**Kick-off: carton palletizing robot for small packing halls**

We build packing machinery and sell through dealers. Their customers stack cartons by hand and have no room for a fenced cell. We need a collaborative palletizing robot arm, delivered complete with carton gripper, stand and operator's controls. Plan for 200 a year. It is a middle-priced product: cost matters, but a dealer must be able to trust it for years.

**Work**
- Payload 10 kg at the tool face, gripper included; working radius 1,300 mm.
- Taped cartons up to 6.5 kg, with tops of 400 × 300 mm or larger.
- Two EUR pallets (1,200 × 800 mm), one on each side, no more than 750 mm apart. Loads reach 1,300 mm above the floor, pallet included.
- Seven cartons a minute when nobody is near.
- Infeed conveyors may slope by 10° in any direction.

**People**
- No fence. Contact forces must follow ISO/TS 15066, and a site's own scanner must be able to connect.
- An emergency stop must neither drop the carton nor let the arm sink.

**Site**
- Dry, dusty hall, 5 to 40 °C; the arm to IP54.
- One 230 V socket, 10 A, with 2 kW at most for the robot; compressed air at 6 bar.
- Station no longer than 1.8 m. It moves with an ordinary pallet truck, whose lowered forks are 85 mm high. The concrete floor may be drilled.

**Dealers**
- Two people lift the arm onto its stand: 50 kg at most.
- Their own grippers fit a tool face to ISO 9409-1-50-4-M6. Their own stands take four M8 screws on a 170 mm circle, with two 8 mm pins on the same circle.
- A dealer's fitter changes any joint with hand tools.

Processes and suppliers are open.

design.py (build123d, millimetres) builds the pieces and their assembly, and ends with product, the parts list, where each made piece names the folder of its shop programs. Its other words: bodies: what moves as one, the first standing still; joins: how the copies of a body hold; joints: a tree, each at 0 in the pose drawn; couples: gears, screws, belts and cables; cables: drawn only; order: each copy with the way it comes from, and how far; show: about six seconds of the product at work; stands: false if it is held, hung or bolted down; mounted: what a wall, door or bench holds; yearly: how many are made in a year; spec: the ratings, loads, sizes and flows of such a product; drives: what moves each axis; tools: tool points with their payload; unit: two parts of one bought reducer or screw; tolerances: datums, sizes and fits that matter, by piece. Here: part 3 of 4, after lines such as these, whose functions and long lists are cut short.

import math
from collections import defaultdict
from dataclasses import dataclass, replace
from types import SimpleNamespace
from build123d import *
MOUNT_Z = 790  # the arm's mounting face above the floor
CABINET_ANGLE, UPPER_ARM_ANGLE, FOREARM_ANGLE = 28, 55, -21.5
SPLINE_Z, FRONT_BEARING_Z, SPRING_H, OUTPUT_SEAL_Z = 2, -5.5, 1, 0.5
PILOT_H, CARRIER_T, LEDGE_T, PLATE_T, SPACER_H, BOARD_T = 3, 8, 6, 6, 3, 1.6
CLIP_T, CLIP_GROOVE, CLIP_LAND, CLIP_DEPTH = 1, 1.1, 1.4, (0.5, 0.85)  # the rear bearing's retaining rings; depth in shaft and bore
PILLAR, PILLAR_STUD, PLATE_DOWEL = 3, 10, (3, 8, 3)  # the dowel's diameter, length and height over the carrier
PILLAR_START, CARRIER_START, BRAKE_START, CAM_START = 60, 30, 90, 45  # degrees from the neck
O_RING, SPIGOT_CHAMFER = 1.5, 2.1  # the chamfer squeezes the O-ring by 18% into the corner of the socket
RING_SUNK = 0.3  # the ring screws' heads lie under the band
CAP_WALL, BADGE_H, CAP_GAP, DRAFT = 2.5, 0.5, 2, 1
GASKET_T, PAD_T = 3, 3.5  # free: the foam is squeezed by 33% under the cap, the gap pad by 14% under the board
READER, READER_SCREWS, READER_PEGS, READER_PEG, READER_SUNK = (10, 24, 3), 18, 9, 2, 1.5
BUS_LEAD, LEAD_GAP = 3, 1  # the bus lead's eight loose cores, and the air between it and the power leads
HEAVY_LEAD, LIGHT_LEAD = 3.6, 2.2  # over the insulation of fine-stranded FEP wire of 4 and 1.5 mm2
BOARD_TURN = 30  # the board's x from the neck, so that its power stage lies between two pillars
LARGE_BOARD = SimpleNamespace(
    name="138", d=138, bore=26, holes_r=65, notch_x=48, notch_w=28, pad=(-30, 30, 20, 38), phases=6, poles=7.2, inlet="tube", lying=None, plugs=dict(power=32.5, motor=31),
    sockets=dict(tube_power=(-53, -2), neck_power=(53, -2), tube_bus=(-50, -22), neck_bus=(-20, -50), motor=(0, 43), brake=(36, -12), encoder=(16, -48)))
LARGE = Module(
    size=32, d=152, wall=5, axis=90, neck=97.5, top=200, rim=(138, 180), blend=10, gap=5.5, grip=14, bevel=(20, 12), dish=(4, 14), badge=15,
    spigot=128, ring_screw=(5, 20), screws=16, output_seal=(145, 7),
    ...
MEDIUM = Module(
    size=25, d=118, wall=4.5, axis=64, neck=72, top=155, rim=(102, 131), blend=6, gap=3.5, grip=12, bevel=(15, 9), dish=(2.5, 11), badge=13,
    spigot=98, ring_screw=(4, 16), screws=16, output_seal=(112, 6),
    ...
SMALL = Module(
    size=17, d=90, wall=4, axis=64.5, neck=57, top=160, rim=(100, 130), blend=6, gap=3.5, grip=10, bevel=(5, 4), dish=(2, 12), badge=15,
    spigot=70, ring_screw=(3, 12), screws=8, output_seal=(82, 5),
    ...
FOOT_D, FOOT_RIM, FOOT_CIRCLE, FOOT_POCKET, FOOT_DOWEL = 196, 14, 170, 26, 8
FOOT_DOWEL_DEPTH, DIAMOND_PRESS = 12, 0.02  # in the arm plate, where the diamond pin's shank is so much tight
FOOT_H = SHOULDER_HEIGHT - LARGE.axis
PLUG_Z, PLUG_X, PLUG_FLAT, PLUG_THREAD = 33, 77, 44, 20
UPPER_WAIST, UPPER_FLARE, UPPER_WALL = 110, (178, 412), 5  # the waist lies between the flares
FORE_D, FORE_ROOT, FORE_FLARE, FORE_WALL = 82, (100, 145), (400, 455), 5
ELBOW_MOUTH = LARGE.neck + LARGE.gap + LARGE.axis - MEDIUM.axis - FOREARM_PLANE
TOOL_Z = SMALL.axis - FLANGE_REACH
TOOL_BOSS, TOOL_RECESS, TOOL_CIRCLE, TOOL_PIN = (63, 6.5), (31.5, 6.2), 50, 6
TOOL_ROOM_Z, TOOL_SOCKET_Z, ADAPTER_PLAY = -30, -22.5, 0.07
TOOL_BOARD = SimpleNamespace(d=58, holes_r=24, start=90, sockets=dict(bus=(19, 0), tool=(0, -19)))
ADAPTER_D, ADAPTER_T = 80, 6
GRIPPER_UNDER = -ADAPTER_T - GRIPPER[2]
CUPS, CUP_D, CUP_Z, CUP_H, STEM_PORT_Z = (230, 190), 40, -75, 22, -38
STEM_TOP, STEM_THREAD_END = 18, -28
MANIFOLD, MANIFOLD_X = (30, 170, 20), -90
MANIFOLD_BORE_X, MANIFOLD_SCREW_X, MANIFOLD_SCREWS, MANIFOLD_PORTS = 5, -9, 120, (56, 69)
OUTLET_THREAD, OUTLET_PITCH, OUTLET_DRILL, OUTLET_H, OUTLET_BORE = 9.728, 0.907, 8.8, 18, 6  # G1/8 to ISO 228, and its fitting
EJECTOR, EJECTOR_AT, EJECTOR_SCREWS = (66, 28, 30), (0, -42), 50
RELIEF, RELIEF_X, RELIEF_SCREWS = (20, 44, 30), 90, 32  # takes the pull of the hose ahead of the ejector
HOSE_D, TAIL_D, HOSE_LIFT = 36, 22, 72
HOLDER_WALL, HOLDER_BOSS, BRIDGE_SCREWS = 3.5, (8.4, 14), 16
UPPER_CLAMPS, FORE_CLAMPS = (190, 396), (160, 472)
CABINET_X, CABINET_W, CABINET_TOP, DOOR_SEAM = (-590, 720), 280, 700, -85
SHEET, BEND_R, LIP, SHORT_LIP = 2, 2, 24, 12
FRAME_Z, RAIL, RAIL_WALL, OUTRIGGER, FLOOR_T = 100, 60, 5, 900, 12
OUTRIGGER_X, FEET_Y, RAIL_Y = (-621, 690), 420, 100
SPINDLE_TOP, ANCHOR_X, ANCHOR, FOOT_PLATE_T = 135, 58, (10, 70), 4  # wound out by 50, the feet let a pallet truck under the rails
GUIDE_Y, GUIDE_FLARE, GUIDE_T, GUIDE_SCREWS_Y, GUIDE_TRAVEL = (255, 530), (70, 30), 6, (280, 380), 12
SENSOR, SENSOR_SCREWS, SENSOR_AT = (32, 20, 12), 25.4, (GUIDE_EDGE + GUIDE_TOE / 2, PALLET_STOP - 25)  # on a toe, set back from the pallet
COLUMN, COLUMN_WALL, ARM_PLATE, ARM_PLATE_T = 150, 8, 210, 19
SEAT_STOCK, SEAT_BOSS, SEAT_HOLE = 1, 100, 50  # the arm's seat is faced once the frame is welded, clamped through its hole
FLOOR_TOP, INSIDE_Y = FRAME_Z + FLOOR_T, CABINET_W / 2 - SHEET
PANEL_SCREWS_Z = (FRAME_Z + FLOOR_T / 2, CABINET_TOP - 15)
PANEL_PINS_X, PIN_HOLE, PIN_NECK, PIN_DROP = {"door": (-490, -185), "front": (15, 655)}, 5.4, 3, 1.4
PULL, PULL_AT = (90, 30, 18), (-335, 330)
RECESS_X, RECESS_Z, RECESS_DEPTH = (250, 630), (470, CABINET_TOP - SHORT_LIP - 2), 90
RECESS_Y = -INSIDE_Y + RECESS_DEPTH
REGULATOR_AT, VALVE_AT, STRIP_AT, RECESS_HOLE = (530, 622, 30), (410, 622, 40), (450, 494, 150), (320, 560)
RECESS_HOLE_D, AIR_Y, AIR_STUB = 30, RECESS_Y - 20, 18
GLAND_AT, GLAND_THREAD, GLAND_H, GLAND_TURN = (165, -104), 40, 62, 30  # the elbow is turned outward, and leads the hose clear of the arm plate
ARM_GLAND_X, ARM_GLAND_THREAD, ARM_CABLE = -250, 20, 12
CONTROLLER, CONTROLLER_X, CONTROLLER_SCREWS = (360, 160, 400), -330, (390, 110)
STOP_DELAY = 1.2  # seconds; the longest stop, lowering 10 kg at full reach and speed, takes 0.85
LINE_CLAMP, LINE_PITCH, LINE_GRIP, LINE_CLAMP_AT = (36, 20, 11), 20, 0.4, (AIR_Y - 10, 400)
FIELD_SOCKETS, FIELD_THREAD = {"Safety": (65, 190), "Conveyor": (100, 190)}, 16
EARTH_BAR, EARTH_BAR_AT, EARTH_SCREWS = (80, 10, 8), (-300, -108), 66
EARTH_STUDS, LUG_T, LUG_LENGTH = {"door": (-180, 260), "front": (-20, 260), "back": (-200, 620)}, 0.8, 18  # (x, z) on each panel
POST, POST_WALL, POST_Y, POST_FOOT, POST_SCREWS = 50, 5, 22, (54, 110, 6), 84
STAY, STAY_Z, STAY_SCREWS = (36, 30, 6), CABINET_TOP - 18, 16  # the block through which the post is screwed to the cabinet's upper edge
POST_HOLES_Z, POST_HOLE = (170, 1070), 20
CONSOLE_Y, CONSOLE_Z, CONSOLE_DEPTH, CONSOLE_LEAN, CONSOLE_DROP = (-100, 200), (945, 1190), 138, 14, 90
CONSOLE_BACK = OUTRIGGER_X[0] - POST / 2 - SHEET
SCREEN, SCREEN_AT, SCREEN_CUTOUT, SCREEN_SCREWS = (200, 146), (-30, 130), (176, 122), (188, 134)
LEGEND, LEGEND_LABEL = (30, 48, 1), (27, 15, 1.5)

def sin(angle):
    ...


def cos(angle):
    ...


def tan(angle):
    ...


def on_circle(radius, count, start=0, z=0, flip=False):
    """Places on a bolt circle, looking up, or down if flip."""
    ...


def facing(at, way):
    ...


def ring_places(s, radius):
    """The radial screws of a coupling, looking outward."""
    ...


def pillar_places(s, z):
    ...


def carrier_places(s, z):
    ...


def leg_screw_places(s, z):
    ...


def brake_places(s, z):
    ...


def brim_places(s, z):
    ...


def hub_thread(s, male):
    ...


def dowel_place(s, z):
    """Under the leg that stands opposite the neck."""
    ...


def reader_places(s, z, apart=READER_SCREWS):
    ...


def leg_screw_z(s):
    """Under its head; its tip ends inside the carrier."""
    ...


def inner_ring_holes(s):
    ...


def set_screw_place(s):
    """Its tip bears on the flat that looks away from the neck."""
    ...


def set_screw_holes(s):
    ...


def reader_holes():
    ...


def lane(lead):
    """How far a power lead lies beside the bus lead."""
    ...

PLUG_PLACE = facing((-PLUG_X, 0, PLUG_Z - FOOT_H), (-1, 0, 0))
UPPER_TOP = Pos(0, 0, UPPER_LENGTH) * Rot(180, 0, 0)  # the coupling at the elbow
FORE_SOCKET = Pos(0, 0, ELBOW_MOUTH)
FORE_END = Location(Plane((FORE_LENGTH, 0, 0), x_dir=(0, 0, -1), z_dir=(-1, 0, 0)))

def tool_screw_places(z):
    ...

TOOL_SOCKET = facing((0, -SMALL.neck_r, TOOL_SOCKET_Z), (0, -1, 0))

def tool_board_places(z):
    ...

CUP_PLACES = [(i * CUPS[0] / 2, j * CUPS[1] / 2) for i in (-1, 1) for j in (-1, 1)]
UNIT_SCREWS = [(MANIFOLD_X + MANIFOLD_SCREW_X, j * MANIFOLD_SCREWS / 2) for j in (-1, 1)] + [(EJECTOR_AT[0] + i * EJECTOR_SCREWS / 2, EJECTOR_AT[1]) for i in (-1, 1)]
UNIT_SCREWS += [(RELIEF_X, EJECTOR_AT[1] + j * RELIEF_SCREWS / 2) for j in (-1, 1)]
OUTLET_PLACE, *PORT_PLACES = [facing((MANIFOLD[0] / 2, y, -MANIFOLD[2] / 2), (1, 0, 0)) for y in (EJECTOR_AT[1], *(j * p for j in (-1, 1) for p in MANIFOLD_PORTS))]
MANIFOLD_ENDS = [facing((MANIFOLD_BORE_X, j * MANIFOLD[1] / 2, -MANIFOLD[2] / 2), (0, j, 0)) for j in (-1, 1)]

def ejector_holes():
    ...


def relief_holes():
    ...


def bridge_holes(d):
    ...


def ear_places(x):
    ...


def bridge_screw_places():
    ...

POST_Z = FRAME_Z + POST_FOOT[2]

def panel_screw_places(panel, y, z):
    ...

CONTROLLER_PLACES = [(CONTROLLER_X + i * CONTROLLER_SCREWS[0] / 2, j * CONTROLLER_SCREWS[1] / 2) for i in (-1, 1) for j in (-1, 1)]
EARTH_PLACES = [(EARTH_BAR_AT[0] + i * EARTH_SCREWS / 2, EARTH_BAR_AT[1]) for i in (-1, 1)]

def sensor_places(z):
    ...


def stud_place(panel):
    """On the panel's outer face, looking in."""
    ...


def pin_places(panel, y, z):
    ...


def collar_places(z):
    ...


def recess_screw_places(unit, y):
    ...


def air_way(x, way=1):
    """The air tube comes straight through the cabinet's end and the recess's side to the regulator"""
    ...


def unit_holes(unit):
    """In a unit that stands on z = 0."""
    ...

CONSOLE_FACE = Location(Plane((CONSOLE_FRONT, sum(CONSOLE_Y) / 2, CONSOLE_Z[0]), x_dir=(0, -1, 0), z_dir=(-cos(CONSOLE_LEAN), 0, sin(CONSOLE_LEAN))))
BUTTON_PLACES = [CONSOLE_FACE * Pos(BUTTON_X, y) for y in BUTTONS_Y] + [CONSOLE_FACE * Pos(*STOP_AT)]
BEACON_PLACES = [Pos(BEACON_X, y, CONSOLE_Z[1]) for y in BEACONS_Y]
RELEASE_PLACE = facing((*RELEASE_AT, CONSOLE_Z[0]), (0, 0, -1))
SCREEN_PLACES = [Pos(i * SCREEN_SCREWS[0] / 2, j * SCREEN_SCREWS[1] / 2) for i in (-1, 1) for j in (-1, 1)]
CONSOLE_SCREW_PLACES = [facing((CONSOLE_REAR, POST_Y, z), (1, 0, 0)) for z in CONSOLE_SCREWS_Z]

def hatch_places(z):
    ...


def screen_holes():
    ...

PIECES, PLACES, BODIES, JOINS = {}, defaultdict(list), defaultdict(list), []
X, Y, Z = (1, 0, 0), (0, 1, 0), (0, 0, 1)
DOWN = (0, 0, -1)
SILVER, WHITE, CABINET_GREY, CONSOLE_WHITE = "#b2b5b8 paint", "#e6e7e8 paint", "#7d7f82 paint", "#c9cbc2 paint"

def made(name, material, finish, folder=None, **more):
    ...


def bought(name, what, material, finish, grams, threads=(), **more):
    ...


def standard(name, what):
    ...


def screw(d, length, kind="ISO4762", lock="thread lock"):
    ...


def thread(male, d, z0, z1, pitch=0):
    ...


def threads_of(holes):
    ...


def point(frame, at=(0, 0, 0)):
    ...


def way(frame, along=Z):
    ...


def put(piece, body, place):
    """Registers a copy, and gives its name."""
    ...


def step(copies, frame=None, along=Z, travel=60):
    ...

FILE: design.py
def fit(piece, body, frame, places, travel=60):
    """Steps that bring a copy to each place along its own z; those that come the same way share a step."""
    ways = defaultdict(list)
    for p in places:
        ways[tuple(round(v, 4) + 0 for v in way(frame * p))].append((put(piece, body, frame * p), frame * p))
    return [step([name for name, _ in same], same[0][1], Z, travel) for same in ways.values()]


def group(name, steps, *coming):
    return [{"group": name, "steps": steps}, step("@" + name, *coming)]


def join(how, first, *others):
    JOINS.extend([first, other, how] for other in others)


def copies(shape, piece):
    return [place * shape for place in PLACES[piece]]


def frame_at(origin, x, z):
    return Location(Plane(origin, x_dir=x, z_dir=z))


# The chain of frames: each joint has its housing's, and its output's, which turns about the same z.
CABINET = Rot(0, 0, CABINET_ANGLE)
UPPER_WAY, FORE_WAY = Vector(cos(UPPER_ARM_ANGLE), 0, sin(UPPER_ARM_ANGLE)), Vector(cos(FOREARM_ANGLE), 0, sin(FOREARM_ANGLE))
FOOT = CABINET * Pos(0, 0, MOUNT_Z + FOOT_H)
J1 = frame_at(FOOT.position, (0, -1, 0), Z)
J2 = frame_at((J1 * LARGE.neck_mouth).position, UPPER_WAY, (0, -1, 0))
UPPER = J2 * LARGE.neck_mouth
J3 = UPPER * UPPER_TOP * MEDIUM.neck_mouth.inverse()
FORE = frame_at(J3.position + Vector(0, ELBOW_MOUTH, 0), FORE_WAY, (0, -1, 0))
J4 = FORE * FORE_END * SMALL.neck_mouth.inverse()
J5 = frame_at(J4.position, (-1, 0, 0), Y) * SMALL.neck_mouth.inverse()
J6 = frame_at(J5.position, Z, (-1, 0, 0)) * SMALL.neck_mouth.inverse()
TOOL = Pos(J6.position) * CABINET
GRIPPER_FRAME = TOOL * Pos(0, 0, TOOL_Z)
BODIES["stand"] = []
BOARD_SPACER = bought("Board spacer", "aluminium spacer 3.2x6x3", "aluminium 6061-T6", "aluminium", 0.2)


def joint_module(name, s, frame, out, on, output):
    """Places one joint: on is the housing's body, output that of its flange."""
    n, rotor_body, gear_name = s.size, name + " rotor", f"strain wave reducer SHG-{s.size}-100 with crossed roller bearing"
    steel, grams = "alloy steel 42CrMo4", s.grams
    motor = f"frameless brushless motor {s.stator} mm 48 V {s.motor_nm} N m"
    brake_name = f"spring-applied brake {s.brake} mm 24 V {s.brake_nm} N m"

    def bearing(number, sizes, z, outer_body, inner_body):
        what = f"ball bearing {number}-2RS {'x'.join(map(str, sizes))}"
        return [put(bought(f"Bearing {number} {side} ring", what, "bearing steel 100Cr6", "steel", round(d * sizes[2] ** 2 / 140)), body, frame * Pos(0, 0, z))
                for side, d, body in (("inner", sizes[0], inner_body), ("outer", sizes[1], outer_body))]

    housing = put(made(f"Housing {n}", "aluminium A356", WHITE if s is SMALL else SILVER), on, frame)
    stator = put(bought(f"Motor stator {n}", motor, "copper", "copper", grams["stator"]), on, frame)
    shaft = put(made(f"Motor shaft {n}", steel, "steel"), rotor_body, frame)
    rotor = put(bought(f"Motor rotor {n}", motor, steel, "blackened steel", grams["rotor"]), rotor_body, frame)
    seal_plate = put(made(f"Seal plate {n}", "aluminium 6061-T6", "aluminium"), on, frame)
    shaft_seal = put(bought(f"Shaft seal {n}", f"FKM lip seal {s.collar}x{s.shaft_seal[0]}x{s.shaft_seal[1]}", "rubber FKM", "black rubber", n // 4), on, frame * Pos(0, 0, s.seal_plate_z + s.shaft_seal[1]) * Rot(180, 0, 0))
    flexspline = put(bought(f"Flexspline {n}", gear_name, steel, "steel", grams["flexspline"]), on, frame)
    rollers_out = put(bought(f"Crossed roller bearing {n} outer ring", gear_name, "bearing steel 100Cr6", "steel", grams["outer"]), on, frame)
    rollers_in = put(bought(f"Crossed roller bearing {n} inner ring", gear_name, "bearing steel 100Cr6", "steel", grams["inner"], threads_of(inner_ring_holes(s))), output, out)
    spline = put(bought(f"Circular spline {n}", gear_name, "ductile iron", "blackened steel", grams["spline"]), output, out)
    cam = put(bought(f"Wave generator {n}", gear_name, steel, "steel", grams["cam"]), rotor_body, frame)
    output_seal = put(bought(f"Output seal {n}", f"NBR lip seal {s.spigot}x{s.output_seal[0]}x{s.output_seal[1]}", "rubber NBR", "black rubber", n // 2), on, frame * Pos(0, 0, OUTPUT_SEAL_Z))
    flange = put(made(f"Output flange {n}", "aluminium 7075-T6", "aluminium"), output, out)
    tube = put(made(f"Cable tube {n}", "aluminium 6061-T6", "aluminium", threads=hub_thread(s, True)), output, out)
    guard = put(bought(f"Guard ring {n}", f"slit rubber edge bush for a bore of {s.tube_bore}", "rubber NBR", "black rubber", 1), output, out * Pos(0, 0, s.spigot_z) * Rot(180, 0, 0))
    board_grip = put(bought(f"Board grip {n}", f"slit rubber strain relief grommet {s.board.bore} for three leads", "rubber NBR", "black rubber", n // 8), on, frame * Pos(0, 0, s.post_z))
    # The rear bearing takes the gear's thrust both ways; the front one floats, and the wave spring loads both.
    front, rear = bearing(s.bearing_name, s.bearing, FRONT_BEARING_Z, output, rotor_body), bearing(s.bearing_name, s.bearing, s.rear_bearing_z, on, rotor_body)
    spring = put(bought(f"Wave spring {n}", f"bearing preload wave washer {s.bearing[1]}, free height 2.5", "spring steel", "blackened steel", 2), output, out * Pos(0, 0, FRONT_BEARING_Z - SPRING_H))
    bore_clip = put(bought(f"Bore retaining ring {s.bearing[1]}", f"spiral retaining ring for a bore of {s.bearing[1]}", "spring steel", "blackened steel", 2), on, frame * Pos(0, 0, s.rear_bearing_z - CLIP_T))
    shaft_clip = put(bought(f"Shaft retaining ring {s.bearing[0]}", f"spiral retaining ring for a shaft of {s.bearing[0]}", "spring steel", "blackened steel", 1), rotor_body, frame * Pos(0, 0, s.rear_bearing_end))
    carrier = put(made(f"Brake carrier {n}", "aluminium 6061-T6", "aluminium"), on, frame)
    dowel = put(standard("Dowel 3x8", "ISO2338 3x8"), on, frame * dowel_place(s, s.ledge_z + PLATE_DOWEL[2] - PLATE_DOWEL[1]))
    brake = put(bought(f"Brake {n}", brake_name, "steel C45", "zinc steel", grams["brake"]), on, frame)
    disc = put(bought(f"Brake disc {n}", brake_name, "steel C45", "#6b5a48 plastic", grams["disc"]), rotor_body, frame)
    motor_ring = put(bought(f"Motor encoder ring {n}", f"magnetic encoder ring {2 * s.tracks[1]} mm on a set screw hub, 17 bit", "stainless steel 430", "blackened steel", grams["ring"], threads_of(set_screw_holes(s))), rotor_body, frame)
    hub = put(made(f"Encoder hub {n}", "stainless steel 303", "stainless steel", threads=hub_thread(s, False)), output, out)
    shim = put(bought(f"Encoder shim {n}", f"shim ring DIN 988 {s.tube_end}x{s.shim}, picked from 0.1 to 0.9", "spring steel", "steel", round(s.shim ** 2 / 650, 1)), output, out)
    output_ring = put(bought(f"Output encoder ring {n}", f"magnetic absolute encoder ring {2 * s.tracks[0] - 2} mm, 19 bit", "stainless steel 430", "#3a3a3c plastic", s.tracks[0] // 3), output, out)
    hub_bearing = bearing(s.tube_bearing_name, s.tube_bearing, s.plate_z, on, output)
    plate = put(made(f"Drive plate {n}", "aluminium 6061-T6", "aluminium"), on, frame)
    reader = put(bought("Encoder reader", "two-channel magnetic safety encoder read head 3.3 V, SPI, one sensor and checksum for each track, with a non-volatile turn counter", "PBT-GF30", "#1f6b3a plastic", 3, threads_of(reader_holes())), on, frame * Pos(s.tracks[0], 0, s.plate_z))
    pad = put(bought(f"Thermal pad {s.board.name}", f"silicone thermal gap pad {PAD_T} mm, 3 W/mK", "silicone", "#8fa3c8 plastic", 6), on, frame * Pos(0, 0, s.plate_end) * Rot(0, 0, BOARD_TURN))
    board = put(made(f"Drive board {s.board.name}", "FR4", "green"), on, frame * Pos(0, 0, s.board_z) * Rot(0, 0, BOARD_TURN))
    seam = put(made(f"Seam ring {n}", "rubber NBR", "#1a2550 plastic"), output, out)
    pillar = bought(f"Pillar M{PILLAR}x{s.post_h}", f"steel hexagon spacer M{PILLAR}x{s.post_h}, male-female, stud {PILLAR_STUD}", "free-cutting steel 11SMnPb30", "zinc steel", s.post_h // 5,
                    [thread(True, PILLAR, 0, -PILLAR_STUD), thread(False, PILLAR, s.post_h, s.post_h - 9)])

    for how, pairs in (("glue", [(stator, housing), (rotor, shaft), (tube, flange), (output_ring, hub), (pad, plate), (seal_plate, housing)]), ("snap", [(board_grip, board)]),
                       ("press", [(shaft_seal, seal_plate), (output_seal, housing), (front[0], shaft), (rear[0], shaft), (hub_bearing[0], hub), (dowel, carrier), (seam, flange), (guard, tube)])):
        JOINS.extend([a, b, how] for a, b in pairs)

    # The rear bearing is in place before the rotor, and guides it into the stator; each bearing is pressed by a sleeve on its inner ring.
    # Centring: the flange's screws are drawn up crosswise, in three rounds, while the motor turns slowly. The gear then draws shaft and flange onto its own axis
    # within the spline's play; the flexspline must swing alike at both lobes within 0.02, as the even ripple of the motor's current shows, or it is done again.
    # The shim is picked with a depth gauge, from the carrier's ledge to the tube's shoulder.
    long = s.top + 20
    steps = [
        step(housing), step(stator, frame, DOWN, long),
        *group(name + " carrier", [step(carrier), step(dowel, frame, Z, 20), step(rear, frame, DOWN, 30), {"put": [bore_clip], "in_place": "opened"}], frame, Z, 120),
        *fit(screw(*s.carrier_screw), on, frame, carrier_places(s, s.ledge_z), 100),
        *group(name + " rotor", [step(shaft), step(rotor, frame, Z, long)], frame, DOWN, long), {"put": [shaft_clip], "in_place": "opened"},
        *group(name + " seal plate", [step(seal_plate), step(shaft_seal, frame, DOWN, 20)], frame, DOWN, 90),
        step([flexspline, rollers_out, rollers_in, spline, cam], frame, DOWN, 90),
        *fit(screw(*s.gear_screw[:2]), on, frame, brim_places(s, s.outer_z), 80),
        *fit(screw(*s.cam_screw[:2]), rotor_body, frame, on_circle(s.cam_screw[2], 4, CAM_START, s.cam_z, True)),
        step(front, frame, DOWN, 30), step(output_seal, frame, DOWN, 30),
        *group(name + " flange", [step(flange), step(tube, frame, Z, 40), step(spring, frame, Z, long)], frame, DOWN, long),
        *fit(screw(*s.flange_screw[:2]), output, out, on_circle(s.flange_screw[2], s.screws, 0, s.spigot_z + s.flange_screw[0] + 0.5, True)),
        step([brake, disc], frame, Z, 120),
        *fit(screw(*s.brake_screw[:2]), on, frame, brake_places(s, s.brake_end - s.brake_screw[0]), 100),
        step(motor_ring, frame, Z, 80), *fit(standard("Set screw M2x4 thread lock", "ISO4026 M2x4"), rotor_body, frame, [set_screw_place(s)], 60),
        step(shim, frame, Z, 40), *group(name + " encoder hub", [step(hub), step(output_ring, frame, Z, 20), step(hub_bearing, frame, Z, 20)], frame, Z, 80),
        *group(name + " drive plate", [step(plate), step(reader, frame, DOWN, 50), *fit(screw(2, 4), on, frame, reader_places(s, s.plate_end - READER_SUNK), 20), step(pad, frame, Z, 20)], frame, Z, 100),
        *fit(screw(*s.leg_screw), on, frame, leg_screw_places(s, leg_screw_z(s)), 80),
        *fit(BOARD_SPACER, on, frame, pillar_places(s, s.plate_end)), step(board, frame, Z, 60), *fit(pillar, on, frame, pillar_places(s, s.post_z)),
        step(board_grip, frame, Z, 60), step(guard, frame, DOWN, 20), step(seam, frame, DOWN, 40)]

    cap = put(made(f"Cap {n}", "PC-ABS", "#a3a6a8 plastic" if s is SMALL else "#dcdedf plastic"), on, frame)
    gasket = put(made(f"Cap gasket {n}", "foam", "#8e9193 plastic"), on, frame * s.rim_plane.offset(CAP_GAP - GASKET_T).location)
    join("glue", gasket, cap)
    # The cap's screws have a sealing ring under the head, which is drawn plain
    closing = [*group(name + " cap", [step(cap), step(gasket, frame, DOWN, 30)], frame, Z, 80), *fit(screw(PILLAR, 10, lock="sealing head, nylon patch"), on, frame, pillar_places(s, s.boss_z + CAP_WALL), 40)]
    return SimpleNamespace(name=name, s=s, frame=frame, out=out, on=on, output=output, housing=housing, steps=steps, closing=closing, motor=[stator, rotor], gear=[cam, flexspline if name in ("base", "shoulder") else spline])


def coupling(s, mouth, socket, body, white=False):
    """The ring of screws at a socket, and the band over their heads."""
    steps = fit(screw(*s.ring_screw, "ISO10642"), body, mouth, ring_places(s, s.band_r - RING_SUNK), 25)
    name = made(f"Screw band {s.size}" + " white" * white, "rubber NBR", (WHITE if white or s is SMALL else SILVER).replace("paint", "plastic"), f"screw_band_{s.size}")
    join("press", band := put(name, body, mouth), socket)
    return [*steps, {"put": [band], "in_place": "opened"}]


def o_ring(s, mouth, body):
    """Laid on the socket's land before the spigot comes."""
    size = f"{s.spigot - 2 * O_RING:g}x{O_RING}"
    return step(put(standard(f"O-ring {size}", f"ORING {size}"), body, mouth * Pos(0, 0, s.spigot_z + O_RING / 2)), mouth, Z, 30)


BASE = joint_module("base", LARGE, J1, FOOT, "shoulder", "stand")
SHOULDER = joint_module("shoulder", LARGE, J2, J1 * LARGE.neck_mouth, "upper arm", "shoulder")
ELBOW = joint_module("elbow", MEDIUM, J3, FORE * FORE_SOCKET, "upper arm", "forearm")
WRIST_1 = joint_module("wrist 1", SMALL, J4, J5 * SMALL.neck_mouth, "forearm", "wrist 1 link")
WRIST_2 = joint_module("wrist 2", SMALL, J5, J6 * SMALL.neck_mouth, "wrist 1 link", "wrist 2 link")
WRIST_3 = joint_module("wrist 3", SMALL, J6, TOOL, "wrist 2 link", "tool")
AXES = (BASE, SHOULDER, ELBOW, WRIST_1, WRIST_2, WRIST_3)
ACROSS_X, ACROSS_Y = Location(Plane.YZ), Location(Plane.XZ)  # for flat pieces that stand across x, and across y
BACK, LEFT = (0, -1, 0), (-1, 0, 0)

def stand():
    """Frame, controller, cabinet and console. The frame's seams are MIG fillets, the sheet's are TIG."""
    c, steel, sheet = CABINET, "mild steel S235", "steel DC01"
    on = lambda piece, place: put(piece, "stand", c * place)
    outriggers = [on(made("Outrigger", steel, CABINET_GREY), Pos(x, OUTRIGGER / 2, FRAME_Z - RAIL / 2) * Rot(90, 0, 0)) for x in OUTRIGGER_X]
    rails = [on(made("Rail", steel, CABINET_GREY), Pos(OUTRIGGER_X[0] + RAIL / 2, j * RAIL_Y, FRAME_Z - RAIL / 2) * Rot(0, 90, 0)) for j in (-1, 1)]
    floor = on(made("Floor plate", steel, CABINET_GREY), Pos(0, 0, FRAME_Z))
    column = on(made("Column", steel, CABINET_GREY), Pos(0, 0, FLOOR_TOP))
    arm_plate = on(made("Arm plate", steel, "#a9abad paint"), Pos(0, 0, MOUNT_Z - ARM_PLATE_T))
    feet_at = [(x, j * FEET_Y) for x in OUTRIGGER_X for j in (-1, 1)]
    nuts = [on(standard("Weld nut M16", "ISO4032 M16"), Pos(x, y, FRAME_Z - RAIL - 14.8)) for x, y in feet_at]
    for k in (0, 1):
        join("weld", outriggers[k], *rails, *nuts[2 * k:2 * k + 2])
    join("weld", floor, *rails, column)
    join("weld", column, arm_plate)
    foot = bought("Levelling foot", "bolt-down levelling foot M16x120, 80 mm", "steel C45", "zinc steel", 520, [thread(True, 16, SPINDLE_TOP, 14)])
    steps = [step(floor), step(rails, c, DOWN, 80), step(outriggers, c, DOWN, 80), step(nuts, c, DOWN, 30), step(column, c, Z, 50), step(arm_plate, c, Z, 50)]
    for k, (x, y) in enumerate(feet_at):
        steps += group(f"levelling foot {k + 1}", [step(on(foot, Pos(x, y, 0) * Rot(0, 0, 180 * (x < 0)))), step(on(standard("Lock nut M16", "ISO4035 M16"), Pos(x, y, FRAME_Z - RAIL - 14.8 - 8)), c, Z, 130)], c, DOWN, 140)
    for x, outrigger in zip(OUTRIGGER_X, outriggers):
        for end in (facing((x, side * OUTRIGGER / 2, FRAME_Z - RAIL / 2), (0, side, 0)) for side in (-1, 1)):
            join("press", plug := on(bought("Tube plug", f"ribbed plug for square tube {RAIL}", "HDPE", "black plastic", 16), end), outrigger)
            steps.append(step(plug, c * end, Z, 20))
    join("press", plug := on(bought("Hole plug", f"rubber blanking plug {SEAT_HOLE}", "rubber EPDM", "black rubber", 18), Pos(0, 0, MOUNT_Z + SEAT_STOCK)), arm_plate)
    steps = group("frame", [*steps, step(plug, c, Z, 20)])
    # The anchors take the arm's braking torque of 505 N m, which friction on the floor would not.
    steps += fit(bought("Floor anchor", f"concrete screw {ANCHOR[0]}x{ANCHOR[1]}", "steel C45", "zinc steel", 18), "stand", c, [Pos(x + math.copysign(ANCHOR_X, x), y, FOOT_PLATE_T) for x, y in feet_at], 80)
    for x, y in feet_at:
        over = (x < 0) != (y > 0)
        steps.append(step(on(made("Pallet guide", steel, "zinc steel"), Pos(x, 0, FRAME_Z + GUIDE_T * over) * Rot(0, 0, 180 * (x > 0)) * Rot(180 * over, 0, 0)), c, Z, 50))
    steps += fit(screw(6, 14), "stand", c, [Pos(x, math.copysign(out, y), FRAME_Z + GUIDE_T) for x, y in feet_at for out in GUIDE_SCREWS_Y])
    sensor = bought("Pallet sensor", "photoelectric sensor 24 V 1 W with background suppression, set to 25 mm", "PBT-GF30", "black plastic", 15)
    for place in SENSOR_PLACES:
        steps += [step(on(sensor, place), c, Z, 30), *fit(screw(3, 16), "stand", c * place, sensor_places(SENSOR[2]), 30)]
    controller = f"arm controller 230 V 2 kW with mains switch, fuse, 48 V and 24 V supplies of 90% efficiency, a cap of 32 A on the 48 V, brake chopper, and two-channel safety monitor PL d with relay timed to {STOP_DELAY} s"
    steps += [step(on(bought("Controller", controller, sheet, "#3c3e41 paint", 13000), Pos(CONTROLLER_X, 0, FLOOR_TOP)), c, Z, 100),
              *fit(screw(6, 14), "stand", c, [Pos(x, y, FLOOR_TOP + 3) for x, y in CONTROLLER_PLACES]),
              step(on(bought("Earth bar", "brass earth bar, 6 ways", "brass C360", "brass", 45), Pos(*EARTH_BAR_AT, FLOOR_TOP)), c, Z, 30),
              *fit(screw(5, 16), "stand", c, [Pos(x, y, FLOOR_TOP + EARTH_BAR[2]) for x, y in EARTH_PLACES])]

    def earth(panel, sheet_piece):
        """A stud in bare metal, its lug and its nut."""
        place, lug = stud_place(panel), bought("Earth lug", "crimp ring terminal M5 for 2.5 mm2", "copper", "tin", 1)
        join("press", stud := on(standard("Earth stud", "STUD M5x12"), place), sheet_piece)
        return [step(stud, c * place, DOWN, 20), step(on(lug, place * Pos(0, 0, SHEET)), c * place, Z, 20), step(on(standard("Earth nut", "ISO7040 M5"), place * Pos(0, 0, SHEET + LUG_T)), c * place, Z, 20)]

    def hanging_pins(panel, sheet_piece):
        pins = [on(bought("Hanging pin", "self-clinching keyhole standoff 5.4 for 2 mm sheet", "stainless steel 303", "stainless steel", 1), p) for p in pin_places(panel, CABINET_W / 2, PANEL_SCREWS_Z[1] - PIN_DROP)]
        join("press", sheet_piece, *pins)
        return step(pins, c, BACK, 20)

    def hung(name, panel_steps):
        return [{"group": name, "steps": panel_steps}, {"put": ["@" + name], "path": [[0, 0, PIN_DROP], way(c, (0, -RECESS_DEPTH - 15, 0)), [0, 0, 100]]}]

    def grommet(wall, place, hole=POST_HOLE, thick=SHEET):
        join("snap", name := on(bought(f"Grommet {hole}x{thick}", f"rubber grommet for a hole of {hole} in {thick} mm", "rubber EPDM", "black rubber", 2), place), wall)
        return step(name, c * place, Z, 15)

    hood = on(made("Cabinet hood", sheet, CABINET_GREY), Pos())
    ends = [on(made(name, sheet, CABINET_GREY), Pos(x, 0, 0) * ACROSS_X) for name, x in (("Cabinet end", CABINET_X[0]), ("Conveyor end", CABINET_X[1] - SHEET))]
    far = lambda at, lift=0: Pos(CABINET_X[1] + lift, *at) * ACROSS_X
    field = [on(bought(f"{job} socket", "M12 panel socket, 8 poles, 30 V 2 A", "brass C360", "chrome", 22, [thread(True, FIELD_THREAD, 0, -12, 1.5)]), far(at)) for job, at in FIELD_SOCKETS.items()]
    field_nuts = [on(bought("Gland nut M16", "gland lock nut M16x1.5", "brass C360", "chrome", 4, [thread(False, FIELD_THREAD, 0, 4, 1.5)]), far(at, -SHEET - 4)) for at in FIELD_SOCKETS.values()]
    clinch = [on(standard("Clinch nut M5", "CLINCH M5"), p * Rot(180, 0, 0)) for panel in ("door", "front") for p in panel_screw_places(panel, INSIDE_Y - SHEET, PANEL_SCREWS_Z[1])]
    elbow = on(bought("Hose elbow", "conduit elbow gland M40 for 36 mm hose", "PA6", "black plastic", 110, [thread(True, GLAND_THREAD, 0, -14, 1.5)]), Pos(*GLAND_AT, CABINET_TOP) * Rot(0, 0, GLAND_TURN))
    elbow_nut = on(bought("Gland nut M40", "gland lock nut M40x1.5", "PA6", "black plastic", 8, [thread(False, GLAND_THREAD, 0, 7, 1.5)]), Pos(*GLAND_AT, CABINET_TOP - SHEET - 7))
    gland = on(bought("Cable gland", f"split cable gland M20 for {ARM_CABLE} mm cable", "PA6", "black plastic", 12, [thread(True, ARM_GLAND_THREAD, 0, -10, 1.5)]), Pos(ARM_GLAND_X, 0, CABINET_TOP))
    gland_nut = on(bought("Gland nut M20", "gland lock nut M20x1.5", "PA6", "black plastic", 2, [thread(False, ARM_GLAND_THREAD, 0, 6, 1.5)]), Pos(ARM_GLAND_X, 0, CABINET_TOP - SHEET - 6))
    top_clinch = [on("Clinch nut M5", p * Rot(180, 0, 0)) for p in collar_places(CABINET_TOP - SHEET)]
    join("weld", hood, *ends)
    join("press", hood, *clinch, *top_clinch)
    join("press", ends[1], end_clinch := on("Clinch nut M5", far(LINE_CLAMP_AT, -SHEET) * Rot(180, 0, 0)))
    steps += group("hood", [step(hood), step(clinch, c, Y, 10), step(top_clinch, c, DOWN, 10), step(ends[0], c, LEFT), step(ends[1], c, X), step(end_clinch, c, LEFT, 10),
                            *earth("back", hood), step([elbow, gland], c), step([elbow_nut, gland_nut], c, DOWN, 30), step(field, c, X, 30), step(field_nuts, c, LEFT, 20), grommet(ends[1], air_way(CABINET_X[1])),
                            grommet(ends[0], facing((CABINET_X[0] + SHEET, POST_Y, POST_HOLES_Z[0]), X)), grommet(ends[1], facing((CABINET_X[1], POST_Y, POST_HOLES_Z[0]), X))], c, Z, 720)
    panel_screw = screw(5, 10, "ISO7380", "nylon patch")
    steps += fit(panel_screw, "stand", c, panel_screw_places("back", CABINET_W / 2, PANEL_SCREWS_Z[0]), 20)
    steps += [step(on(made("Column collar", sheet, CABINET_GREY), Pos(0, 0, CABINET_TOP) * Rot(0, 0, turn)), c * Rot(0, 0, turn), BACK, 140) for turn in (0, 180)]
    steps += fit(panel_screw, "stand", c, collar_places(CABINET_TOP + SHEET), 20)
    steps += [step(on(bought("Line clamp", "twin clamp for two lines of 8 mm", "PP", "black plastic", 6), far(LINE_CLAMP_AT)), c, X, 20),
              *fit(screw(5, 16, "ISO7380", "nylon patch"), "stand", c, [far(LINE_CLAMP_AT, LINE_CLAMP[2])], 20)]

    front = on(made("Front panel", sheet, CABINET_GREY), Pos(0, -INSIDE_Y, 0) * ACROSS_Y)
    wall = on(made("Recess wall", sheet, CABINET_GREY), Pos())
    recess_floor = on(made("Recess floor", sheet, CABINET_GREY), Pos(0, 0, RECESS_Z[0] - SHEET))
    join("weld", wall, front, recess_floor)
    recess = [step(wall), step(recess_floor, c, DOWN), step(front, c, BACK), *earth("front", front), hanging_pins("front", front),
              grommet(wall, facing((RECESS_HOLE[0], RECESS_Y, RECESS_HOLE[1]), BACK), RECESS_HOLE_D), grommet(wall, air_way(RECESS_X[1], -1))]
    for unit, name, what, material, finish, grams in ((REGULATOR_AT, "Filter regulator", "air filter regulator G1/4 with gauge and push-in fittings, 10 bar", "aluminium A380", "#2c2d2f paint", 380),
                                                      (VALVE_AT, "Air valve", "3/2 solenoid shut-off valve G1/4 24 V 3 W with push-in fittings", "aluminium A380", "aluminium", 210),
                                                      (STRIP_AT, "Power strip", "power strip 230 V 10 A, four earthed outlets and a fixed outgoing cord, with switch, fuse and cord clamps", "PC V0", "white plastic", 320)):
        place = Pos(unit[0], RECESS_Y, unit[1]) * ACROSS_Y
        parts = [on(bought(name, what, material, finish, grams, threads_of(unit_holes(unit))), place)]
        if unit is REGULATOR_AT:
            parts.append(on(bought("Gauge dial", what, "aluminium 5052-H32", "white paint", 2), place))
            join("glue", *parts)
        recess.append(step(parts, c, BACK, 120))
        recess += fit(panel_screw, "stand", c, recess_screw_places(unit, RECESS_Y + SHEET), 20)
    steps += hung("front panel", recess)

    post_foot = on(made("Post foot", steel, CONSOLE_WHITE), Pos(OUTRIGGER_X[0], POST_Y, FRAME_Z))
    post = on(made("Post", steel, CONSOLE_WHITE), Pos(OUTRIGGER_X[0], POST_Y, POST_Z))
    back = on(made("Console back", sheet, CONSOLE_WHITE), Pos(CONSOLE_BACK, 0, 0) * ACROSS_X)
    shell = on(made("Console shell", sheet, CONSOLE_WHITE), Pos())
    sides = [on(made("Console side", sheet, CONSOLE_WHITE), Pos(0, y, 0) * ACROSS_Y) for y in (CONSOLE_Y[0] + SHEET, CONSOLE_Y[1])]
    stay = on(made("Post stay", steel, CONSOLE_WHITE), Pos(CABINET_X[0] - STAY[2], POST_Y, STAY_Z) * ACROSS_X)
    join("weld", post, post_foot, back)
    join("weld", shell, *sides)
    screen_at, m22 = CONSOLE_FACE * Pos(*SCREEN_AT), [thread(True, 22, 0, -14, 1)]
    screen = on(bought("Touch screen", "7 inch touch panel 24 V 7 W with inputs and outputs", "ABS", "#2b2d30 plastic", 620, threads_of(screen_holes())), screen_at)
    glass = on(bought("Screen glass", "7 inch touch panel 24 V 7 W with inputs and outputs", "glass", "#e4eaf4 plastic", 35), screen_at * Pos(0, 0, 10))
    join("glue", glass, screen)
    legends = [on(bought("Legend plate", "legend plate holder for a 22 mm button", "PA6", "black plastic", 2), p) for p in BUTTON_PLACES[:3]]
    release = on(bought("Brake release button", "22 mm push button 24 V", "PC", "black plastic", 30, m22), RELEASE_PLACE)
    buttons = [on(bought(f"{job} button", "22 mm push button 24 V", "PC", colour, 30, m22), p * Pos(0, 0, LEGEND[2]))
               for job, colour, p in zip(("Reset", "Halt", "Start"), ("#27408b plastic", "#a02c26 plastic", "#2fc4a8 plastic"), BUTTON_PLACES)]
    stop_name = "22 mm emergency stop button, two break contacts 24 V"
    stop = [on(bought("Emergency stop button", stop_name, "PC", "#c0281e plastic", 55, m22), BUTTON_PLACES[3]), on(bought("Emergency stop collar", stop_name, "PC", "#e0b020 plastic", 10), BUTTON_PLACES[3])]
    beacon_parts = (("base", "#c4c8c6 plastic", 70, m22), ("lens", "#d8f5e2 plastic", 20), ("cap", "#9ca3a0 plastic", 20))
    beacons = [[on(bought(f"Beacon {part}", "LED beacon with sounder 58 mm 24 V 2 W", "PC", *more), p) for part, *more in beacon_parts] for p in BEACON_PLACES]
    panel_nut = bought("Panel nut", "hexagon panel nut M22x1", "PA6", "black plastic", 3, [thread(False, 22, 0, 6, 1)])

    def from_behind(piece, place, lift):
        """Through the console's open back, under its rear edge."""
        place = place * Pos(0, 0, -SHEET) * Rot(180, 0, 0)
        x, _, z = point(place, (0, 0, lift))
        return {"put": [on(piece, place)], "path": [way(c * place, (0, 0, lift)), way(c, (CONSOLE_BACK + 20 - x, 0, 0)), [0, 0, CONSOLE_Z[0] + 50 - z], way(c, (100, 0, 0))]}

    console = [step(shell), step(sides[0], c, BACK), step(sides[1], c, Y), *(step(devices, c * CONSOLE_FACE) for devices in ([screen, glass], legends, buttons, stop)),
               *(step(beacon, c) for beacon in beacons), step(release, c, DOWN),
               *(from_behind(screw(4, 8, "ISO7380", "nylon patch"), screen_at * p, 45) for p in SCREEN_PLACES),
               *(from_behind(panel_nut, p, 20) for p in BEACON_PLACES), *(from_behind(panel_nut, p, 50) for p in [*BUTTON_PLACES, RELEASE_PLACE])]
    steps += group("post", [step(post_foot), step(post, c), step(back, c, LEFT),
                            grommet(post, facing((OUTRIGGER_X[0] + POST / 2, POST_Y, POST_HOLES_Z[0]), X), thick=POST_WALL),
                            grommet(back, facing((CONSOLE_BACK, POST_Y, POST_HOLES_Z[1]), LEFT), thick=POST_WALL + SHEET)], c, LEFT, 100)
    steps += fit(screw(5, 12), "stand", c, [Pos(OUTRIGGER_X[0], POST_Y + j * POST_SCREWS / 2, POST_Z) for j in (-1, 1)], 30)
    through_door = [way(c, (45, 0, 0)), [0, 0, -70], way(c, (0, -220, 0))]  # under the cabinet's lip and over the controller
    steps += [step(stay, c, Z, 40), *({"put": [on(screw(5, 16, "ISO7380", "nylon patch"), facing((CABINET_X[0] + SHEET, POST_Y + j * STAY_SCREWS / 2, STAY_Z), X))], "path": through_door} for j in (-1, 1))]
    door = on(made("Door panel", sheet, CABINET_GREY), Pos(0, -INSIDE_Y, 0) * ACROSS_Y)
    join("snap", pull := on(bought("Door pull", f"snap-in recessed pull {PULL[0]}x{PULL[1]} for 2 mm sheet", "ABS", "black plastic", 14), Pos(PULL_AT[0], -CABINET_W / 2, PULL_AT[1]) * ACROSS_Y), door)
    steps += hung("door panel", [step(door), *earth("door", door), hanging_pins("door", door), step(pull, c, BACK, 30)])
    steps += fit(panel_screw, "stand", c, [p for panel in ("door", "front") for z in PANEL_SCREWS_Z for p in panel_screw_places(panel, CABINET_W / 2, z)], 20)
    steps += group("console", console, c, Z, 270) + fit(panel_screw, "stand", c, CONSOLE_SCREW_PLACES, 20)
    hatch = Pos(CONSOLE_BACK + SHEET, 0, 0) * ACROSS_X
    steps += [step(on(made("Hatch cover", sheet, CONSOLE_WHITE), hatch), c, X, 30), *fit(screw(4, 8, "ISO7380", "nylon patch"), "stand", c * hatch, hatch_places(SHEET), 20)]
    steps.append(step(on(bought("Mains plug", "earthed mains plug 230 V 16 A", "PVC", "black plastic", 45), MAINS_PLUG), c))
    steps.append(step(on(bought("Air coupling", "quick coupling plug DN 7.2 with push-in port for 8 mm tube", "brass C360", "brass", 28), AIR_COUPLING), c))
    return steps


MAINS_PLUG, AIR_COUPLING = Pos(900, -160, 18) * Rot(0, 90, 0), Pos(900, AIR_Y, 7.5) * Rot(0, 90, 0)  # they lie on the floor
SENSOR_PLACES = [Pos(OUTRIGGER_X[1] - SENSOR_AT[0], side * SENSOR_AT[1], FRAME_Z + GUIDE_T) * Rot(0, 0, 90 - 90 * side) for side in (-1, 1)]


def arm():
    """Foot, the six joints and the links between them, from the base out."""
    foot = put(made("Foot", "aluminium 6061-T6", SILVER), "stand", FOOT)
    pins = standard("Dowel 8x20", "ISO2338 8x20"), bought("Diamond pin", "diamond locating pin 8x20", "bearing steel 100Cr6", "steel", 7)
    dowels = [put(pin, "stand", FOOT * p) for pin, p in zip(pins, on_circle(FOOT_CIRCLE / 2, 2, 90, -FOOT_H - FOOT_DOWEL_DEPTH))]
    join("press", "Arm plate-1", *dowels)
    plug_name = "circular connector M20, 48 V 30 A and bus"
    socket = put(bought("Foot socket", plug_name + ", socket", "zinc", "chrome", 45, [thread(True, PLUG_THREAD, 0, -12, 1.5), thread(True, 24, 10, 22, 1.5)]), "stand", FOOT * PLUG_PLACE)
    plug = put(bought("Arm plug", plug_name + ", plug", "zinc", "chrome", 140, [thread(False, 24, 10, 22, 1.5)]), "stand", FOOT * PLUG_PLACE)
    upper = put(made("Upper arm", "aluminium A356", "#a4a7aa paint"), "upper arm", UPPER)
    fore = put(made("Forearm", "aluminium A356", WHITE), "forearm", FORE)
    flange = put(made("Tool flange", "aluminium 6061-T6", "aluminium"), "tool", TOOL)
    tool_socket = put(bought("Tool socket", "M8 panel socket, 8 poles, 30 V 1.5 A", "brass C360", "chrome", 5, [thread(True, 8, 0, -12, 1)]), "tool", TOOL * TOOL_SOCKET)
    tool_board = [*fit(BOARD_SPACER, "tool", TOOL, tool_board_places(TOOL_ROOM_Z), 40), step(put(made("Tool board", "FR4", "green"), "tool", TOOL * Pos(0, 0, TOOL_ROOM_Z + SPACER_H)), TOOL, Z, 40),
                  *fit(screw(3, 10), "tool", TOOL, tool_board_places(TOOL_ROOM_Z + SPACER_H + BOARD_T), 40)]

    def link_ring(s, mouth, link, body, white=False):
        name = f"Link ring {s.size}" + " white" * white
        seam = put(made(name, "rubber NBR", "#d0d2d4 plastic" if white else "#1a2550 plastic" if s is LARGE else "#4a4d55 plastic", f"seam_ring_{s.size}"), body, mouth)
        join("press", seam, link)
        return step(seam, mouth, DOWN, 30)

    top, end = UPPER * UPPER_TOP, J4 * SMALL.neck_mouth
    return [
        step(dowels, FOOT, Z, 30), *group("foot", [step(foot), step(socket, FOOT * PLUG_PLACE, Z, 30), o_ring(LARGE, FOOT, "stand")], FOOT, Z, 30),
        *fit(screw(8, 30), "stand", FOOT, on_circle(FOOT_CIRCLE / 2, 4, 45, FOOT_RIM - FOOT_H), 80),
        *group("base joint", BASE.steps, J1), *coupling(LARGE, FOOT, foot, "stand"),
        o_ring(LARGE, SHOULDER.out, "shoulder"), *group("shoulder joint", SHOULDER.steps, J2), *coupling(LARGE, SHOULDER.out, BASE.housing, "shoulder"),
        o_ring(LARGE, UPPER, "upper arm"), *group("upper arm", [step(upper), link_ring(LARGE, UPPER, upper, "upper arm"), link_ring(MEDIUM, top, upper, "upper arm")], UPPER), *coupling(LARGE, UPPER, SHOULDER.housing, "upper arm"),
        *group("elbow joint", [*ELBOW.steps, o_ring(MEDIUM, top, "upper arm")], UPPER), *coupling(MEDIUM, top, ELBOW.housing, "upper arm"),
        *group("forearm", [step(fore), link_ring(SMALL, end, fore, "forearm", True), o_ring(MEDIUM, ELBOW.out, "forearm")], J3, DOWN), *coupling(MEDIUM, ELBOW.out, fore, "forearm", True),
        *group("wrist 1 joint", [*WRIST_1.steps, o_ring(SMALL, end, "forearm")], FORE, X), *coupling(SMALL, end, WRIST_1.housing, "forearm"),
        *group("wrist 2 joint", [*WRIST_2.steps, o_ring(SMALL, WRIST_1.out, "wrist 1 link")], J4, DOWN), *coupling(SMALL, WRIST_1.out, WRIST_2.housing, "wrist 1 link"),
        *group("wrist 3 joint", [*WRIST_3.steps, o_ring(SMALL, WRIST_2.out, "wrist 2 link")], J5, DOWN), *coupling(SMALL, WRIST_2.out, WRIST_3.housing, "wrist 2 link"),
        *group("tool flange", [step(flange), *tool_board, step(tool_socket, TOOL * TOOL_SOCKET, Z, 20), o_ring(SMALL, TOOL, "tool")], TOOL, DOWN), *coupling(SMALL, TOOL, flange, "tool"),
        *(closing for axis in AXES for closing in axis.closing), step(plug, FOOT * PLUG_PLACE, Z, 30)]


def gripper():
    g = GRIPPER_FRAME
    on = lambda piece, place: put(piece, "tool", g * place)
    plate = on(made("Gripper plate", "aluminium 5052-H32", "aluminium"), Pos(0, 0, GRIPPER_UNDER))
    adapter = on(made("Gripper adapter", "aluminium 6061-T6", "aluminium"), Pos())
    dowel = on(standard("Dowel 6x16", "ISO2338 6x16"), Pos(TOOL_CIRCLE / 2, 0, -ADAPTER_T - 5))
    join("press", dowel, adapter)
    manifold_at = Pos(MANIFOLD_X, 0, GRIPPER_UNDER)
    manifold = on(made("Vacuum manifold", "aluminium 6061-T6", "aluminium"), manifold_at)
    fitting = bought("Push-in fitting", "push-in fitting G1/8 for 8 mm tube, with sealing ring", "brass C360", "chrome", 12, [thread(True, OUTLET_THREAD, 0, -5, OUTLET_PITCH)])
    # With one cup on a seam its valve shuts, and the others keep about -67 kPa: two of them hold 149 N, where a carton of 7.5 kg asks 92 N as it is lifted.
    valve = bought("Flow valve", "self-closing vacuum flow valve M5 for 6 mm tube, shuts at 12 Nl/min, bypass 0.7", "brass C360", "chrome", 5, [thread(True, 5, 0, -5)])
    ejector = on(bought("Vacuum ejector", "vacuum ejector 24 V 2 W, -85 kPa, 90 Nl/min, with valves, check valve and vacuum switch", "PA6-GF30", "#c8cacc plastic", 130, threads_of(ejector_holes())), Pos(*EJECTOR_AT, GRIPPER_UNDER))
    relief = on(bought("Hose relief", f"conduit holder for {TAIL_D} mm hose, with a gripping rib and two M5 inserts", "PA6", "black plastic", 20, threads_of(relief_holes())), Pos(RELIEF_X, EJECTOR_AT[1], GRIPPER_UNDER))
    stem = bought("Cup stem", "sprung suction cup stem M10x1 with side port", "brass C360", "#3a3a38 paint", 48, [thread(True, 10, STEM_TOP, STEM_THREAD_END, 1), thread(False, 5, CUP_Z + CUP_H, CUP_Z + CUP_H + 7)])
    cup = bought("Suction cup", "bellows suction cup 40 mm, M5", "silicone", "#cfc6ac plastic", 14, [thread(True, 5, CUP_H, CUP_H + 6)])
    nut = standard("Thin nut M10x1", "ISO4035 M10x1")
    steps = [step(plate),
             *group("manifold", [step(manifold), *fit(screw(8, 8, "ISO4026"), "tool", g * manifold_at, MANIFOLD_ENDS, 20),
                                 *fit(valve, "tool", g * manifold_at, PORT_PLACES, 20), *fit(fitting, "tool", g * manifold_at, [OUTLET_PLACE], 20)], g, DOWN, 30),
             step([ejector, relief], g, DOWN, 40), *fit(screw(5, 16, "ISO7380", "nylon patch"), "tool", g, [Pos(x, y, -ADAPTER_T) for x, y in UNIT_SCREWS], 30)]
    for k, (x, y) in enumerate(CUP_PLACES):
        steps += group(f"cup {k + 1}", [step(on(stem, Pos(x, y, 0) * Rot(0, 0, 180 * (x > 0)))), step(on(nut, Pos(x, y, GRIPPER_UNDER - 5)), g), step(on(cup, Pos(x, y, CUP_Z)), g, DOWN, 20)], g, DOWN, 50)
    steps += fit(nut, "tool", g, [Pos(x, y, -ADAPTER_T) for x, y in CUP_PLACES], 40)
    return [*group("adapter", [step(adapter), step(dowel, g, Z, 20)], g, DOWN, 30), *group("gripper", steps, g, DOWN, 40), *fit(screw(6, 20), "tool", g, tool_screw_places(GRIPPER_UNDER), 40)]


# The clamps' frames: z along the link, x toward the hose.
CLAMPS = [("upper arm", "Upper arm-1", UPPER_WAIST, frame_at(point(UPPER, (0, 0, z)), (-sin(UPPER_ARM_ANGLE), 0, cos(UPPER_ARM_ANGLE)), UPPER_WAY) * Rot(180, 0, 0)) for z in UPPER_CLAMPS]
CLAMPS += [("forearm", "Forearm-1", d, frame_at(point(FORE, (x, 0, 0)), way(FORE, Y), FORE_WAY) * Rot(180, 0, 0)) for x, d in zip(FORE_CLAMPS, (FORE_D, 2 * SMALL.neck_r))]


def hose_holders():
    steps = []
    for body, link, d, frame in CLAMPS:
        what = f"T-bolt band clamp {d:g} mm with tapped bridge"
        band = put(bought(f"Clamp band {d:g}", what, "stainless steel 304", "chrome", round(0.45 * d), flexible=True), body, frame)
        lock = put(bought(f"Clamp lock {d:g}", what, "stainless steel 304", "chrome", 110, threads_of(bridge_holes(d))), body, frame)
        join("clamp", band, link, lock)  # band and lock are two pieces: the band is opened and put round the link, then the lock is brought to it
        hose = frame * Pos(d / 2 + HOSE_LIFT, 0, 0)
        steps += [{"put": [band], "in_place": "opened"}, step(lock, frame * Rot(0, 0, 30), X, 30), step(put(made("Hose holder", "PA6-GF30", "black plastic"), body, hose), frame, X, 30),
                  *fit(screw(5, 12), body, hose, bridge_screw_places()),
                  step(put(made("Holder cap", "PA6-GF30", "black plastic"), body, hose * Rot(0, 0, 180)), frame, X, 30),
                  *fit(standard("Tapping screw", "TAPPING 4.2x16"), body, hose, ear_places(HOLDER_WALL), 40)]
    return steps


ORDER = stand() + arm() + gripper() + hose_holders()


# ================================================================ Cables
def cable(d, finish, corners, radius=0):
    """A lead through corners (body, frame, point), each rounded as far as its legs allow."""
    spots = [(body, Vector(point(frame, at))) for body, frame, at in corners]
    legs = [b[1] - a[1] for a, b in zip(spots, spots[1:])]
    turns = [0, *(tan(a.get_angle(b) / 2) for a, b in zip(legs, legs[1:])), 0]
    through = [(spots[0][0], spots[0][1], legs[0])]
    for k, (body, p) in enumerate(spots[1:-1], 1):
        a, b = legs[k - 1].normalized(), legs[k].normalized()
        if turns[k] < 0.01:
            through.append((body, p, a))
            continue
        r = min(radius or 3.4 * d, legs[k - 1].length / (turns[k - 1] + turns[k]), legs[k].length / (turns[k] + turns[k + 1]))
        middle = p + (b - a).normalized() * (r * (math.hypot(1, turns[k]) - 1))
        through += [(body, p - a * (r * turns[k]), a), *[(body, middle, a + b)] * (turns[k] > 0.3), (body, p + b * (r * turns[k]), b)]
    through.append((*spots[-1], legs[-1]))
    kept = [t for t, after in zip(through, through[1:]) if (t[1] - after[1]).length > 0.5] + through[-1:]
    return {"d": d, "finish": finish, "through": [[body, [round(v, 2) for v in p], [round(v, 4) for v in t.normalized()]] for body, p, t in kept]}


def along(body, frame, *points):
    return [(body, frame, p) for p in points]


LOOP_H = dict(bus=19, brake=15, encoder=12)  # the small leads arch so far over a board
TOOL_LOOP = (21, -19)  # width and level of the bus lead's slack loop over the tool board
WIRES = (("power", 1, "#b02020 plastic"), ("power", -1, "black plastic"), ("bus", 0, "grey plastic"))  # kind, lane and colour


def over_board(axis, socket, pin, x, y):
    """From a socket's pin, so far beside its middle, up, and across to where the lead goes down."""
    top, board = axis.s.post_z, axis.s.board
    (u, v), high = board.sockets[socket], top + {**LOOP_H, **board.plugs}[socket.split("_")[-1]]
    at = point(Rot(0, 0, BOARD_TURN), (u + pin, v))[:2]
    return along(axis.on, axis.frame, (*at, top), (*at, high), (x, y, high))


def down_the_tube(axis, kind, side):
    """Only the board's grip holds the leads, which are single fine-stranded cores. They hang slack in the tube and slide through the guard ring,
    so that the twist spreads as far as the next board, and the 2 mm that a full turn draws in come out of their arch there."""
    s, y = axis.s, side * lane(axis.s.through_lead)
    bow = min(s.tube_bore / 2 - 3, 7)
    housing_side = along(axis.on, axis.frame, (0, y, s.plate_z), (bow, y, 0.75 * s.plate_z))
    output_side = along(axis.output, axis.out, (bow, -y, 0.25 * s.plate_z), (0, -y, 0))
    return over_board(axis, "tube_" + kind, side * s.board.poles / 2, 0, y) + housing_side + output_side


def down_the_neck(axis, kind, side):
    s, y = axis.s, side * lane(axis.s.power_lead)
    if kind == "power" and s.board.lying:
        turn, reach, high = s.board.lying
        plug = point(Rot(0, 0, BOARD_TURN) * Pos(*s.board.sockets["neck_power"]) * Rot(0, 0, turn), (-side * LARGE_BOARD.poles / 2, -reach, s.post_z + high))
        return along(axis.on, axis.frame, plug, (s.riser_x, -y, plug[2]), (s.riser_x, -y, s.axis))
    return over_board(axis, "neck_" + kind, -side * s.board.poles / 2, s.riser_x, y) + along(axis.on, axis.frame, (s.riser_x, y, s.axis))


def harness(kind, side, finish):
    """Foot socket to J1, and from board to board; the bus goes on to the tool board. Each lead is threaded with its plugs on, as its joint is added."""
    tube, neck, y, light = lambda axis: down_the_tube(axis, kind, side), lambda axis: down_the_neck(axis, kind, side), side * lane(HEAVY_LEAD), side * lane(LIGHT_LEAD)
    runs = [(BASE, tube(BASE) + along("stand", FOOT, (0, -y, PLUG_Z - FOOT_H), (12 - PLUG_X, -y, PLUG_Z - FOOT_H))),
            (SHOULDER, tube(SHOULDER) + neck(BASE)[::-1]),
            (ELBOW, neck(SHOULDER) + neck(ELBOW)[::-1]),
            (WRIST_1, tube(ELBOW) + along("forearm", FORE, (0, -light, 0)) + neck(WRIST_1)[::-1]),
            (WRIST_2, tube(WRIST_1) + neck(WRIST_2)[::-1]), (WRIST_3, tube(WRIST_2) + neck(WRIST_3)[::-1])]
    if kind == "power":
        return [cable(axis.s.power_lead, finish, corners) for axis, corners in runs]
    plug_z, (bus_x, _), (_, tool_y) = TOOL_ROOM_Z + SPACER_H + BOARD_T + 2, *TOOL_BOARD.sockets.values()
    wide, z = TOOL_LOOP
    last = [tube(WRIST_3) + along("tool", TOOL, (0, 0, z), (0, wide, z), (-wide, wide, z), (-wide, 0, z), (bus_x - 3, 0, plug_z)), along("tool", TOOL, (0, tool_y - 3, plug_z), (0, 12 - SMALL.neck_r, TOOL_SOCKET_Z))]
    return [cable(BUS_LEAD, finish, corners) for corners in [corners for _, corners in runs] + last]


def joint_leads(axis):
    """Three phases, the brake's pair and the encoder's cable rise through the notches to their sockets."""
    s, x, y = axis.s, axis.s.board.notch_x, axis.s.board.notch_w / 2
    on = lambda *points: along(axis.on, axis.frame, *points)
    leads, d, reader_z = [], s.motor_lead, s.plate_z + READER[2] / 2
    for k in (-1, 0, 1):
        down, angle = (x + 5.5 + k * (d + 0.1), y - d / 2 - 1.5), 10 + k * math.degrees((d + 0.1) / s.lead_r)
        start = (s.lead_r * cos(angle), s.lead_r * sin(angle))
        leads.append(cable(d, "#d07020 plastic", over_board(axis, "motor", k * s.board.phases, *down) + on((*down, s.plate_z - 4), (*start, s.brake_z + 4), (*start, s.stack_end + s.winding))))
    for k in (-1, 1):
        down = (x + 7, 3.5 - y + 0.7 * k)
        leads.append(cable(1.3, "#2050b0 plastic", over_board(axis, "brake", k, *down) + on((*down, s.brake_z + 4), (math.sqrt(s.brake ** 2 / 4 - down[1] ** 2), down[1], s.brake_z + 4))))
    return [*leads, cable(2, "#e0e0e0 plastic", over_board(axis, "encoder", 0, x + 2, -5) + on((x + 2, -5, reader_z), (s.tracks[0] + READER[0] / 2, -5, reader_z)))]

def hose():
    """The corrugated hose from the cabinet to the last holder, and its thinner tail to the ejector, which lets the gripper make one turn anticlockwise."""
    held = lambda k, z, out=0, side=0: (CLAMPS[k][0], CLAMPS[k][3], (CLAMPS[k][2] / 2 + HOSE_LIFT + out, -side, -z))
    gland = CABINET * Pos(*GLAND_AT, CABINET_TOP + GLAND_H) * Rot(0, 0, GLAND_TURN)
    main = [*along("stand", gland, (-40, 0, 0), (-105, 0, 0)), *along("stand", CABINET, (-55, -165, 810), (-345, -100, 720), (-500, -125, 820)),
            held(0, -150), held(0, 0), held(1, 0), held(1, 50), held(1, 160, 122, 70), held(2, -255, 22, -55), held(2, -70), held(2, 0), held(3, 0), held(3, 20)]
    end = (EJECTOR_AT[0] + EJECTOR[0] / 2, EJECTOR_AT[1], GRIPPER_UNDER - EJECTOR[2] / 2)
    tail = [held(3, 20), held(3, 95), ("forearm", FORE, (612, -8, -215)), ("forearm", FORE, (622, -118, -190)), *along("tool", GRIPPER_FRAME, (15, 175, 10), (185, 135, 0), (185, *end[1:]), end)]
    return [cable(HOSE_D, "black plastic", main, 115), cable(TAIL_D, "black plastic", tail, 80)]


def through_the_hose(d, finish, corners, beside):
    """A line that comes through the cabinet, turns in the elbow, and runs in the hose, so far beside its middle, to the ejector."""
    elbow = Pos(0, beside, 0) * CABINET * Pos(*GLAND_AT, CABINET_TOP) * Rot(0, 0, GLAND_TURN)
    line, (main, tail) = cable(d, finish, corners + along("stand", elbow, (0, 0, -70), (0, 0, GLAND_H), (-32, 0, GLAND_H)), 30), hose()
    line["through"] += [[body, [x, round(y + beside, 2), z], heading] for body, (x, y, z), heading in main["through"] + tail["through"][1:]]
    return line


def vacuum_tubes():
    x, z = MANIFOLD_X + MANIFOLD[0] / 2 + 15, GRIPPER_UNDER - MANIFOLD[2] / 2
    near, far, stem_x, stem_y = *MANIFOLD_PORTS, CUPS[0] / 2 - 24, CUPS[1] / 2
    outlet, runs = [(MANIFOLD_X + MANIFOLD[0] / 2 + OUTLET_H, EJECTOR_AT[1], z), (-EJECTOR[0] / 2, EJECTOR_AT[1], z)], []
    for j in (-1, 1):
        runs += [[(x, j * near, z), (x + 21, j * near, z), (x + 21, j * stem_y, STEM_PORT_Z), (-stem_x, j * stem_y, STEM_PORT_Z)],
                 [(x, j * far, z), (0, j * far, z), (50, j * stem_y, STEM_PORT_Z), (stem_x, j * stem_y, STEM_PORT_Z)]]
    return [cable(8 if run is outlet else 6, "#e8e8e4 plastic", along("tool", GRIPPER_FRAME, *run)) for run in (outlet, *runs)]


def earth_wires():
    """From the bar to the controller, and to each panel with slack enough to set it aside."""
    c = lambda *points: along("stand", CABINET, *points)
    bar = lambda k, z: c(*((EARTH_BAR_AT[0] + 12 * k, EARTH_BAR_AT[1], high) for high in (FLOOR_TOP + EARTH_BAR[2], z)))
    lug = lambda panel: along("stand", CABINET * stud_place(panel), (LUG_LENGTH + 45, 0, 10), (LUG_LENGTH + 15, 0, SHEET + 2.8), (LUG_LENGTH, 0, SHEET + 2.8))
    runs = [bar(-1.5, 170) + c((EARTH_BAR_AT[0] - 18, -CONTROLLER[1] / 2, 170)),
            bar(-0.5, 420) + c((-230, -110, 420), (-230, -110, 150), (-180, -120, 150)) + lug("door"),
            bar(0.5, 380) + c((-60, -95, 380), (-60, -100, 150), (-20, -120, 150)) + lug("front"),
            bar(1.5, 135) + c((-115, -95, 135), (-115, 115, 135), (-200, 115, 500)) + lug("back")]
    return [cable(3.4, "#9ab820 plastic", run) for run in runs]
